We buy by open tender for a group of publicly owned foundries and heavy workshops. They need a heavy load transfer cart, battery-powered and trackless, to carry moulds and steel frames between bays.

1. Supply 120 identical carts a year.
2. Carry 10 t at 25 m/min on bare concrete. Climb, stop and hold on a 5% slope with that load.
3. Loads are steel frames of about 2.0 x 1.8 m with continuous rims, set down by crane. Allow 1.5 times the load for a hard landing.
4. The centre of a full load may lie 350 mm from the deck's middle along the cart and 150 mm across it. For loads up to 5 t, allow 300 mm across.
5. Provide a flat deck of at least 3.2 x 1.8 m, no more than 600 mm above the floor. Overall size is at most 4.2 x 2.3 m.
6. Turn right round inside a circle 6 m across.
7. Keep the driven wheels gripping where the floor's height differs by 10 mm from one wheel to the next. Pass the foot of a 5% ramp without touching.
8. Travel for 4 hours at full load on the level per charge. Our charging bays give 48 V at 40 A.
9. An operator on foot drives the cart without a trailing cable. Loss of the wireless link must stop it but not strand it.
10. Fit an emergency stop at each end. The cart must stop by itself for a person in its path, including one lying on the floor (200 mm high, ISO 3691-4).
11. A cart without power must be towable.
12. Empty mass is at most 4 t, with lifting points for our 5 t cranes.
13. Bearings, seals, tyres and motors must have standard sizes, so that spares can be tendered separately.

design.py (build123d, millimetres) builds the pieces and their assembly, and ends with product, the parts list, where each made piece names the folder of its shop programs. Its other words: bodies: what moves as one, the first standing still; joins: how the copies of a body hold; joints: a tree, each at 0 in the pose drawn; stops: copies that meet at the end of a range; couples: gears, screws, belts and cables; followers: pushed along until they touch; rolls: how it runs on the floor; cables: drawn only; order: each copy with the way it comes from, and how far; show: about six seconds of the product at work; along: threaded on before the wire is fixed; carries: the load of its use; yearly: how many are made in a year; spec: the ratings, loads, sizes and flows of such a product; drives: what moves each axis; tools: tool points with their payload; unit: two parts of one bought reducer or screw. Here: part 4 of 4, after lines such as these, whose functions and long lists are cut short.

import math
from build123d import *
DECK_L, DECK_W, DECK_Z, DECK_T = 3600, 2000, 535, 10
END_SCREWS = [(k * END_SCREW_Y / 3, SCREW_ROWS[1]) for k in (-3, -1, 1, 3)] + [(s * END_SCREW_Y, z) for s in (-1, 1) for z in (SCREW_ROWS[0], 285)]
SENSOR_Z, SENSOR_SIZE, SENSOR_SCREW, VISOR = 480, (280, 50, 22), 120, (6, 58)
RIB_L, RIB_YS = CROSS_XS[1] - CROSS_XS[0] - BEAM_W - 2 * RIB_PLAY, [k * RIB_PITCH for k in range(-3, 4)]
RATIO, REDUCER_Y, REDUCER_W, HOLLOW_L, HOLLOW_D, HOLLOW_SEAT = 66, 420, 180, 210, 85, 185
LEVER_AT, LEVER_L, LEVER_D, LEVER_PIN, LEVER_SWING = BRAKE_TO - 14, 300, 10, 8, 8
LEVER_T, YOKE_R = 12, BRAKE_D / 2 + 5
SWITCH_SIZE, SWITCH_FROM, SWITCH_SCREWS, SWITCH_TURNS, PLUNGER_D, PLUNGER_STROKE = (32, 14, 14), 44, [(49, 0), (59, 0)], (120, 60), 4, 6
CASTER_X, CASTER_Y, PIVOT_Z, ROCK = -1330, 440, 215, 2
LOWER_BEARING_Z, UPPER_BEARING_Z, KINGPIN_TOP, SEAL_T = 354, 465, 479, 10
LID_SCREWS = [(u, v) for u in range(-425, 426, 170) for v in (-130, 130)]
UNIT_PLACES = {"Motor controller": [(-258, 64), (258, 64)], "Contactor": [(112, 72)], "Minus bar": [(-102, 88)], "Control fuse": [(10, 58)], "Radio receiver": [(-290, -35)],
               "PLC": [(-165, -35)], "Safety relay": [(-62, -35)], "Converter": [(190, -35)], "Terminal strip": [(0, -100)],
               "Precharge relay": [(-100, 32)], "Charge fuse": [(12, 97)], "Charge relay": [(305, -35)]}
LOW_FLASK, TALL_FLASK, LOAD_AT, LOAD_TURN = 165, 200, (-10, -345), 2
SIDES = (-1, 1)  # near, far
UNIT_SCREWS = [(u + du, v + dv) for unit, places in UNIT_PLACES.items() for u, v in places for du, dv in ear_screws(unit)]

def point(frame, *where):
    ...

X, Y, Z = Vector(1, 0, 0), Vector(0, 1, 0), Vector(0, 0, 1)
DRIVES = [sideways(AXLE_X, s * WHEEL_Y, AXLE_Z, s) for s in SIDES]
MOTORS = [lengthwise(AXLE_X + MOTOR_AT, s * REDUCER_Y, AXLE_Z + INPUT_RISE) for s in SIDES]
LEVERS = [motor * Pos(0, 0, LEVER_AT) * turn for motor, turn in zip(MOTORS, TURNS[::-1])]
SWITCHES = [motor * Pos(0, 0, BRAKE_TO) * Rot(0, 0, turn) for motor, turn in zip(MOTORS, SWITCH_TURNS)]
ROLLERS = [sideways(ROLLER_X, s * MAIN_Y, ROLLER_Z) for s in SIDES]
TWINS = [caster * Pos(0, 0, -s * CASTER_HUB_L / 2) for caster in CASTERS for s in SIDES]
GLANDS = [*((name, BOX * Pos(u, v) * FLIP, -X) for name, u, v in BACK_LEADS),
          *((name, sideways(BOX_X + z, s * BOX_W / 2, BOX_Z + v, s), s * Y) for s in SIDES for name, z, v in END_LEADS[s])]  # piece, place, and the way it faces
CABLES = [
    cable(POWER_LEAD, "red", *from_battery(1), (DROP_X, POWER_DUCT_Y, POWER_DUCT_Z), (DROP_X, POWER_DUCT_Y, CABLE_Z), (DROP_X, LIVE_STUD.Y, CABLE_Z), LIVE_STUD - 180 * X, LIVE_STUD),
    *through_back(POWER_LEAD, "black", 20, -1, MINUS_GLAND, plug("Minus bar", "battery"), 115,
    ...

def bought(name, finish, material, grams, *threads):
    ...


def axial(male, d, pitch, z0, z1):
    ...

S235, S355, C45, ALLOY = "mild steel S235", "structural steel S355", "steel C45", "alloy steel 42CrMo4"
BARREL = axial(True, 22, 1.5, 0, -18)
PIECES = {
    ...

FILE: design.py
    "Lamp": bought("LED warning lamp 24 V 3 W, IP67", "#f3cdbf plastic", "PC", 90),
    "Obstacle sensor": bought("three diffuse photoelectric sensors in a visor housing, 24 V 1 W, 0.3 to 3 m, IP66", "white plastic", "PC", 450),
    "Safety scanner": bought("safety laser scanner 24 V 4 W, 180 degrees, 0 to 3 m, three field sets chosen by inputs, two safety outputs, IP65", "#f2d21b plastic", "PC", 500),
    "Station selector": bought("key selector switch 22 mm, radio or pendant, two changeover contacts 24 V 2 A, IP65", "black plastic", "PA6 V0", 70, BARREL),
    "Stop button": bought("latching emergency stop switch 22 mm, two break contacts 6 A", "red plastic", "PA6 V0", 60, BARREL),
    "Horn": bought("panel buzzer 22 mm, 24 V 1 W", "black plastic", "ABS V0", 25, BARREL),
    "Antenna": bought("puck antenna 433 MHz", "black plastic", "ASA", 45, BARREL),
    "Pendant socket": bought("round pendant socket, 12 pins, with a screw cap that bridges the stop contacts", "#26282a plastic", "zinc", 55, BARREL),
    "Reset button": bought("metal push switch 12 mm, 24 V 2 A", "stainless steel", "stainless steel 304", 12, axial(True, 12, 1, 0, -18)),
    "Rocker switch": bought("snap-in rocker switch 60 V DC 10 A", "#8c1220 plastic", "PA6 V0", 8),
    "Charge meter": bought("snap-in battery charge meter 48 V 0.5 W", "black plastic", "ABS V0", 30),
    "Isolator": bought("battery isolator switch 48 V 275 A with plug-in terminals", "red plastic", "PBT-GF30 V0", 260),
    "Charging socket": bought("charging socket 48 V 50 A with two pilot contacts, which the plug bridges", "black plastic", "PA6-GF30 V0", 220),
    "Socket cap": bought("push-on cap for the charging socket", "black rubber", "rubber EPDM", 20),
    "Isolator boot": bought("terminal boot 56 for two leads", "black rubber", "rubber EPDM", 35),
    "Socket boot": bought("terminal boot 56 for three leads", "black rubber", "rubber EPDM", 35),
    "Fitting nut": bought("panel nut M22 x 1.5", "black plastic", "PA6", 3, axial(False, 22, 1.5, 0, 5)),
    # The mould frames are the customer's load, and are neither made nor bought for the cart
    **{name: {**bought(f"steel mould frame {height} high (the load)", finish, S235, grams), "prop": True} for name, height, finish, grams in (
        ("Low mould frame", LOW_FLASK, "#d2a01e paint", 640000), ("Tall mould frame", TALL_FLASK, "#d2a01e paint", 680000), ("Top mould frame", LOW_FLASK, "#a8966e paint", 640000))},
}


def each(name, count, group=0):
    """The names of one group of a piece's copies."""
    return [f"{name}-{group * count + k + 1}" for k in range(count)]


def one(k, *names):
    return [f"{name}-{k + 1}" for name in names]


def joined(how, first, others):
    return [[first, other, how] for other in others]


def paired(how, firsts, seconds):
    return [[a, b, how] for a, b in zip(firsts, seconds)]


def put(names, way=None, travel=0):
    return {"put": [names] if isinstance(names, str) else names, **({"from": list(way), "travel": travel} if way is not None else {})}


def brought(names, *moves):
    return {"put": names, "path": [list(move) for move in moves]}


def group(name, steps, way, travel):
    """Built on the bench, then brought in."""
    return [{"group": name, "steps": steps}, put(f"@{name}", way, travel)]


NAMES = ("near", "far")
BODIES = {"frame": ["Deck-1"], "levelling beam": [*each("Rocker web", 2), "Rocker top-1", "Caster seat-1", "Pivot boss-1", *each("Pivot bush", 2), *each("Grease nipple", 3), *each("Swivel housing", 2),
                                                  *each("Housing screw", 8), *each("Swivel cup", 4), *each("Swivel seal", 2), *each("Swivel cap", 2)]}
JOINTS = [{"name": "levelling", "type": "hinge", "on": "frame", "moves": "levelling beam", "at": [CASTER_X, 0, PIVOT_Z], "axis": [1, 0, 0], "range": [-ROCK, ROCK], "holds_by": "load"}]  # the floor sets it
STACKED = ["Deck-1", *each("Low mould frame", 3), *each("Tall mould frame", 2), "Top mould frame-1"]
# All welds are MAG. The liners are welded from behind, the side ones through their plug holes; seams on the deck's edge and the skirt's face are ground flush
JOINS = [
    *joined("weld", "Deck-1", [*each("Main beam", 2), *each("Edge beam", 2), "Bay beam-1", *each("Cross beam", 5), *each("Outrigger", 10), *each("Girder", 2), *each("Rock stop", 2), "Junction pad-2",
                               *each("Side liner", 2), *each("Side band", 2), *each("End liner", 2), "Front skirt-1", "Rear skirt-1"]),
    *joined("weld", "Cross beam-2", [*each("Torque lug", 4), *each("Power conduit", 2)]),
    *joined("weld", "Cross beam-4", each("Power conduit", 2)),
    *joined("weld", "Cross beam-5", each("Box hanger", 2)),
    *joined("weld", "Front skirt-1", each("Towing eye", 2)),
    *paired("weld", each("Cable hanger", 3), ["Edge beam-1", "Edge beam-1", "Main beam-2"]),
    *paired("weld", each("Bearing pad", 2, 2), each("Girder", 2)),
    ["Junction pad-1", "Edge beam-1", "weld"], ["Short conduit-1", "End gusset-1", "weld"], ["Rear conduit-1", "Girder-1", "weld"],
    *joined("weld", "Side conduit-1", ["Gusset-1", "Gusset-4", "End gusset-2"]),
    # Seals and grommets are drawn at their nominal size; their rubber is 0.3 larger
    *paired("press", each("Grommet", 14), [*(duct for duct in (*each("Power conduit", 2), "Side conduit-1", "Short conduit-1", "Rear conduit-1") for _ in SIDES),
                                           *each("Cable hanger", 2), *each("Cable hanger", 3)[::2]]),
    *paired("weld", each("End liner", 2), ["Front skirt-1", "Rear skirt-1"]),
    *joined("weld", "Battery hatch-1", each("Hatch rib", len(RIB_YS))),
    *joined("rests", "Battery hatch-1", [*each("Cross beam", 2), *each("Main beam", 2)]),  # on all four edges, and screwed down
    *joined("weld", "Battery tray-1", each("Tray side", 2)),
    *joined("rests", "Battery tray-1", each("Cell", 24)),
    *(join for k in range(3) for join in joined("rests", f"Hold-down-{k + 1}", each("Cell", 8, k))),
    *joined("glue", "Battery cover-1", each("Hold-down", 3) + each("Cover pad", 3)),
    *joined("weld", "Box shell-1", ["Near gland plate-1", "Far gland plate-1"]),
    *joined("press", "Box shell-1", each("Clinch nut", len(LID_SCREWS))),  # the sheet flows into a groove of each shank
    ["Lid gasket-1", "Box lid-1", "glue"],
    *joined("snap", "Control panel-1", ["Rocker switch-1", "Charge meter-1"]),
    *joined("press", "Pivot boss-1", each("Pivot bush", 2)),
    *joined("press", "Charging socket-1", ["Socket cap-1", "Socket boot-1"]), ["Isolator boot-1", "Isolator-1", "press"],
    *paired("press", each("Arm bush", 2), each("Torque arm", 2)),
    *paired("press", each("Encoder hub", 2), each("Motor rotor", 2)),  # held by the hub's own clamping ring
    *paired("weld", each("Kingpin", 2), each("Fork crown", 2)),  # pressed in first
    *paired("rests", STACKED[1:], STACKED),
]

for k, (name, side) in enumerate(zip(NAMES, SIDES)):
    main, edge, liner, band, web, shaft, crown, housing, core = one(k, "Main beam", "Edge beam", "Side liner", "Side band", "Rocker web", "Drive shaft", "Fork crown", "Swivel housing", "Wheel core")
    (outer_pad, inner_pad), gussets = each("Bearing pad", 2, k), each("Gusset", 6, k) + each("End gusset", 2, k)
    JOINS += [
        *joined("weld", main, ["Bay beam-1", *each("Cross beam", 5), *each("Outrigger", 5, k), inner_pad, f"Roller pad-{k + 1}", f"Towing eye-{k + 1}", "End liner-1"]),
        *joined("weld", f"Girder pad-{k + 1}", [edge, *each("Girder", 2)]),
        *joined("weld", f"Rock stop-{k + 1}", each("Girder", 2)),
        *joined("weld", edge, ["Bay beam-1", *each("Outrigger", 5, k), *gussets, outer_pad, *each("Lifting boss", 2, k)]),
        *joined("weld", liner, [*gussets, band, "Front skirt-1", "Rear skirt-1"]),
        *joined("weld", band, [*each("Lifting boss", 2, k), "Front skirt-1", "Rear skirt-1"]),
        *joined("weld", web, ["Caster seat-1", "Rocker top-1", "Pivot boss-1"]),
        *joined("weld", crown, each("Fork cheek", 2, k)),
        [f"Axle tab-{k + 1}", each("Fork cheek", 2, k)[1], "weld"],
        *joined("press", housing, [*each("Swivel cup", 2, k), *one(k, "Swivel seal", "Swivel cap")]),
        *joined("press", core, [shaft, f"Wheel band-{k + 1}"]),
        *joined("press", shaft, each("Drive bearing inner", 2, k)),
    ]
    BODIES |= {
        f"{name} wheel": [*one(k, "Drive shaft", "Wheel core", "Wheel band", "Wheel tread", "Wheel key", "Reducer key", "Reducer output", "Shaft plug", "Plug screw", "Reducer spacer", "Shaft end plate"),
                          *each("Drive bearing inner", 2, k), *each("Hub spacer", 2, k), *each("End plate screw", 3, k)],
        f"{name} rotor": one(k, "Motor rotor", "Reducer input", "Motor key", "Brake key", "Brake disc", "Encoder hub"),
        f"{name} release": one(k, "Brake lever"),
        f"{name} plunger": one(k, "Switch plunger"),
        f"{name} roller": one(k, "Roller wheel"),
        f"{name} fork": [*one(k, "Fork crown", "Kingpin", "Kingpin nut", "Caster axle", "Axle tab", "Axle nut"), *each("Fork cheek", 2, k), *each("Swivel cone", 2, k),
                         *each("Axle shim", 2, k), *each("Caster hub", 2, k)],
        **{f"{name} caster {n + 1}": one(2 * k + n, "Caster core", "Caster tread") for n in range(2)},
    }
    JOINTS += [
        {"name": f"{name} wheel", "type": "hinge", "on": "frame", "moves": f"{name} wheel", "at": list(DRIVES[k].position), "axis": [0, 1, 0]},
        {"name": f"{name} rotor", "type": "hinge", "on": "frame", "moves": f"{name} rotor", "at": list(MOTORS[k].position), "axis": [1, 0, 0]},
        {"name": f"{name} swivel", "type": "hinge", "on": "levelling beam", "moves": f"{name} fork", "at": [CASTER_X, side * CASTER_Y, LOWER_BEARING_Z], "axis": [0, 0, 1]},
        *({"name": f"{name} caster {n + 1}", "type": "hinge", "on": f"{name} fork", "moves": f"{name} caster {n + 1}", "at": list(TWINS[2 * k + n].position), "axis": [0, 1, 0]} for n in range(2)),
        {"name": f"{name} roller", "type": "hinge", "on": "frame", "moves": f"{name} roller", "at": list(ROLLERS[k].position), "axis": [0, 1, 0]},
        {"name": f"{name} release", "type": "hinge", "on": "frame", "moves": f"{name} release", "at": list(LEVERS[k].position), "axis": [0, 0, -side], "range": [0, LEVER_SWING],
         "holds_by": one(k, "Brake lever", "Brake body")},
        {"name": f"{name} plunger", "type": "slide", "on": "frame", "moves": f"{name} plunger", "at": list(point(SWITCHES[k], YOKE_R, 0)), "axis": [1, 0, 0], "range": [0, PLUNGER_STROKE]},
    ]


def foot_bolts(k):
    """The bolts of one pair of blocks, from below."""
    return [put(each("Block washer", 4, k), -Z, 280), put(each("Block bolt", 4, k), -Z, 280)]


def drive_steps(k):
    """One drive, built on the bench and bolted up under the frame."""
    name, out, key_side = NAMES[k], SIDES[k] * Y, -SIDES[k] * X
    *inner_washers, head_washer, nut_washer = each("Arm washer", 4, k)
    return group(f"{name} drive", [
        put(one(k, "Drive shaft")), put(one(k, "Wheel key"), key_side, 40), put(one(k, "Wheel core"), out, 320), put(one(k, "Wheel band", "Wheel tread"), out, 320),
        put(one(2 * k, "Hub spacer"), out, 130), put(one(2 * k, "Bearing block", "Drive bearing inner"), out, 110), put(one(k, "Shaft end plate"), out, 30), put(each("End plate screw", 3, k), out, 50),
        put(one(2 * k + 1, "Hub spacer"), -out, 330), put(one(2 * k + 1, "Bearing block", "Drive bearing inner"), -out, 300), put(one(k, "Reducer spacer"), -out, 220),
        put(one(k, "Reducer key"), key_side, 200), put(one(k, "Reducer case", "Reducer output", "Reducer input"), -out, 200),
        *group(f"{name} arm", [put(one(k, "Torque arm")), put(one(k, "Arm bush"), out, 40)], -out, 40), put(each("Arm screw", 4, k), -out, 50),
        put(one(k, "Shaft plug"), -out, 50), put(one(k, "Plug screw"), -out, 80),
        *group(f"{name} motor", [put(one(k, "Motor stator", "Motor rotor")), put(one(k, "Motor key", "Brake key"), Y, 140)], X, 90), put(each("Motor screw", 4, k), X, 60),
        put(one(k, "Brake body", "Brake disc", "Brake lever"), X, 100), put(each("Brake screw", 3, k), X, 80),
        put(one(k, "Release switch", "Switch plunger"), X, 80), put(each("Switch screw", 2, k), X, 80),
        put(one(k, "Encoder body", "Encoder hub"), X, 70), put(each("Encoder screw", 2, k), X, 70),
        put(one(k, "Brake cover"), X, 140), *(put(screw, s * Z, 50) for screw, s in zip(each("Cover screw", 2, k), SIDES)), put(each("Block shim", 2, k), Z, 120),
    ], -Z, 400) + [*foot_bolts(k), put(inner_washers, -Z, 320), put(head_washer, -out, 30), put(one(k, "Arm bolt"), -out, 110), put(nut_washer, out, 50), put(one(k, "Arm nut"), out, 50)]


def caster_steps(k):
    """One caster, built on the bench and screwed under the levelling beam."""
    name = NAMES[k]
    housing = [put(one(k, "Swivel housing")), put(one(2 * k, "Swivel cone", "Swivel cup"), -Z, 60), put(one(k, "Swivel seal"), -Z, 30)]
    return group(f"{name} caster", [
        put(one(k, "Fork crown")), put(each("Fork cheek", 2, k), -Z, 40), put(one(k, "Axle tab"), Y, 30), put(one(k, "Kingpin"), Z, 60),
        *group(f"{name} swivel housing", housing, Z, 150), put(one(2 * k + 1, "Swivel cone", "Swivel cup"), Z, 70), put(one(k, "Kingpin nut"), Z, 50), put(one(k, "Swivel cap"), Z, 40),
        *(put(one(2 * k + n, "Caster hub", "Caster core", "Caster tread"), -Z, 320) for n in range(2)), put(each("Axle shim", 2, k), -Z, 200),
        put(one(k, "Caster axle"), Y, 260), put(one(k, "Axle nut"), -Y, 40),
    ], -Z, 220) + [put(each("Housing screw", 4, k), Z, 160), put(one(k, "Grease nipple"), SIDES[k] * Y, 60)]


def bulkheads_facing(way):
    names = [name for name, _, _ in GLANDS]
    return [f"{name}-{names[:k + 1].count(name)}" for k, (name, _, faces) in enumerate(GLANDS) if faces == way]


def from_both_sides(piece, count, travel):
    return [put(each(piece, count, k), s * Y, travel) for k, s in enumerate(SIDES)]


def from_both_ends(piece, count, travel):
    return [put(each(piece, count, k), s * X, travel) for k, s in enumerate((1, -1))]


ORDER = [
    # The frame is welded with the deck face down, from the middle outward
    put("Deck-1"), put(each("Cross beam", 5), -Z, 60), *from_both_sides("Main beam", 1, 60), put("Bay beam-1", -X, 60), put(each("Outrigger", 10), -Z, 280),
    put("Girder-2", -Z, 60), put(each("Rock stop", 2), -X, 60), put("Girder-1", -X, 60), *from_both_sides("Girder pad", 1, 60), *from_both_sides("Edge beam", 1, 200),
    put([*each("Bearing pad", 6), *each("Roller pad", 2), *each("Towing eye", 2), *each("Torque lug", 4), *each("Box hanger", 2), *each("Cable hanger", 3), "Junction pad-2"], -Z, 400), put("Junction pad-1", -Y, 200),
    *from_both_sides("Gusset", 6, 200), *from_both_sides("End gusset", 2, 200),
    put(each("Power conduit", 2), X, 1750), put("Side conduit-1", X, 2850), put("Short conduit-1", -X, 400), put("Rear conduit-1", -X, 350),
    *(step for k, s in enumerate(SIDES) for step in group(f"{NAMES[k]} side", [put(one(k, "Side band")), put(one(k, "Side liner"), -s * Y, 40)], s * Y, 40)), *from_both_sides("Lifting boss", 2, 200),
    *from_both_ends("End liner", 1, 40), put("Front skirt-1", X, 160), put("Rear skirt-1", -X, 160),
    *(put(each("Grommet", 8)[k::2], s * X, 14) for k, s in enumerate(SIDES)), put("Grommet-9", Y, 14), put(each("Grommet", 14)[9:], -Y, 14),
    *drive_steps(0), *drive_steps(1),
    *group("levelling beam", [
        put("Rocker web-1"), put(["Caster seat-1", "Rocker top-1"], X, 40), put("Rocker web-2", X, 40), put("Pivot boss-1", X, 280), put("Grease nipple-3", -Z, 50),
        put("Pivot bush-1", -X, 80), put("Pivot bush-2", X, 80), *caster_steps(0), *caster_steps(1),
        put("Pivot pin-1", -X, 440), put("Pivot block-1", -X, 90), put("Pivot block-2", X, 70), put("Keeper plate-1", Z, 300), put(each("Keeper screw", 2), -X, 60),
        put(each("Block shim", 2, 2), Z, 240)], -Z, 480),
    *foot_bolts(2),
    *(put(one(k, "Roller bracket", "Roller wheel"), -Z, 260) for k in range(2)), put(each("Roller bolt", 8), -Z, 260),
    *group("battery", [
        put("Battery tray-1"), put("Tray side-1", -X, 30), put("Tray side-2", X, 30), put(each("Cell", 24), Z, 350),
        put([*each("Cell link", 18), *each("Row link", 5), "Battery lug-1", "Main fuse-1"], Z, 40), put(each("Post bolt", 48), Z, 40)], -Z, 420),
    put(each("Tray bolt", 6), -Z, 200),
    *group("electrical box", [
        put("Box shell-1"), put("Near gland plate-1", -Y, 30), put("Far gland plate-1", Y, 30), *(brought(each("Clinch nut", len(LID_SCREWS))[k::2], -10 * X, -60 * s * Z, 60 * X) for k, s in enumerate(SIDES)),
        put("Backplate-1", X, 220),
        *(put(bulkheads_facing(way), way, 30) for way in (-X, -Y, Y)),
        put([copy for unit, places in UNIT_PLACES.items() for copy in each(unit, len(places))], X, 220), put(each("Unit screw", len(UNIT_SCREWS)), X, 220),
        put(each("Board post", 6), X, 220), put("Output board-1", X, 220), put(each("Board screw", 6), X, 220)], -Z, 420),
    put(each("Box screw", 4), X, 340),
    put("Junction box-1", -Y, 200), put(each("Unit screw", 2, len(UNIT_SCREWS) // 2), -Y, 200), put("Junction box-2", -Z, 420), put(each("Unit screw", 2, len(UNIT_SCREWS) // 2 + 1), -Z, 420),
    put([*each("Lamp", 2), "Obstacle sensor-1", "Stop button-1", "Horn-1", "Antenna-1"], X, 80), put([*each("Lamp", 2, 1), "Obstacle sensor-2", "Stop button-2", "Station selector-1"], -X, 80),
    *(brought([f"Fitting nut-{k}"], 40 * s * X, -340 * Z) for k, s in ((2, -1), (3, 1), (4, -1), (5, -1), (6, 1))), put(["Isolator-1", "Charging socket-1"], X, 80),
    *from_both_ends("Lamp screw", 4, 60), *from_both_ends("Fitting screw", 2, 80), put(each("Fitting screw", 4, 1), X, 60),
    put("Socket cap-1", X, 40), brought(["Isolator boot-1", "Socket boot-1"], -55 * X, -230 * Z),
    *group("lid", [put("Box lid-1"), put("Lid gasket-1", -X, 20), put(each("Lid spacer", len(LID_SCREWS)), -X, 20)], X, 160), put(each("Lid screw", len(LID_SCREWS)), X, 160),
    *group("battery cover", [put("Battery cover-1"), put(each("Hold-down", 3), -Z, 250), put(each("Cover pad", 3), Z, 30)], Z, 300),
    *group("hatch", [put("Battery hatch-1"), put(each("Hatch rib", len(RIB_YS)), -Z, 40)], Z, 90), put(each("Hatch screw", 4), Z, 40),
    *group("control panel", [put("Control panel-1"), put(["Reset button-1", "Rocker switch-1", "Charge meter-1", "Pendant socket-1"], -Y, 50), put(["Reset nut-1", "Fitting nut-1"], Y, 40)], -Y, 60),
    put("Side panel-1", -Y, 40), put(["Side panel-2", "Side panel-3"], Y, 40), *from_both_sides("Panel screw", 20, 40),
    *from_both_ends("End panel", 1, 70), *from_both_ends("End screw", len(END_SCREWS), 70), *from_both_ends("Safety scanner", 1, 70), *from_both_ends("Scanner screw", 2, 70),
    *(put(frame, Z, 100) for frame in STACKED[1:]),
]

PAYLOAD_KG, WHEEL_RPM, RATED_TORQUE, PEAK_TORQUE = 10000, 1500 / RATIO, 1130, 1800

product = {
    "name": "Trackless battery transfer cart, 10 t",
    "yearly": 120,
    "pieces": PIECES,
    "bodies": BODIES,
    "joins": JOINS,
    "joints": JOINTS,
    "stops": [*({"joint": "levelling", "at": side * ROCK, "between": ["Rocker web-1", f"Rock stop-{k + 1}"]} for k, side in enumerate(SIDES)),
              *({"joint": f"{name} release", "at": LEVER_SWING, "between": one(k, "Brake lever", "Brake cover")} for k, name in enumerate(NAMES))],
    "couples": [{"follows": f"{name} rotor", "drive": f"{name} wheel", "ratio": side * RATIO, "between": one(k, "Reducer input", "Reducer output"), "unit": True}
                for k, (name, side) in enumerate(zip(NAMES, SIDES))],
    "followers": [{"joint": f"{name} plunger", "between": one(k, "Switch plunger", "Brake lever"), "toward": -1} for k, name in enumerate(NAMES)],
    # 19 N m x 66 x 0.9 at the wheel; the controller holds the peak to 1,800 N m, under the reducer's rating; 25 m/min
    "drives": [{"joint": f"{name} wheel", "by": one(k, "Motor stator", "Motor rotor"), "rated": RATED_TORQUE, "peak": PEAK_TORQUE, "speed": round(6 * WHEEL_RPM), "brake": True} for k, name in enumerate(NAMES)],
    "rolls": {"along": [1, 0, 0], "wheels": [*([f"{name} wheel", f"Wheel tread-{k + 1}"] for k, name in enumerate(NAMES)),
                                             *([f"{name} caster {n + 1}", f"Caster tread-{2 * k + n + 1}"] for k, name in enumerate(NAMES) for n in range(2))]},
    # Load chart: the centre of every load, however light, lies within 400 mm of the deck's middle along the cart, and within 200 across it (350 for loads to 5 t).
    # Each drive wheel then carries between 1 and 7 t, and the casters 1 t at least, however they trail.
    # Both zones are painted on the deck, and the rollers catch a load that is set down too far forward
    "tools": [{"on": "Deck-1", "at": [0, 0, DECK_Z], "payload_kg": PAYLOAD_KG}],
    "carries": [{"on": ["Deck-1", "Battery hatch-1"], "newtons": round(9.81 * PAYLOAD_KG)}],
    "cables": CABLES,
    "order": ORDER,
    "show": [{"light": True, "seconds": 0.3}, {"move": {"roll": 900}, "seconds": 2.2}, {"move": {"near swivel": 180, "far swivel": 180, "roll": 760}, "seconds": 1}, {"move": {"roll": 0}, "seconds": 2},
             {"move": {"near swivel": 0, "far swivel": 0, "roll": 140}, "seconds": 1}],
    "spec": {"size": [DECK_L + 2 * VISOR[1], None, None], "grams": 3500000, "volts": 48, "watts": 6000,
             "loads": [{"joint": f"{name} wheel", "newton_metres": PEAK_TORQUE} for name in NAMES]},
}
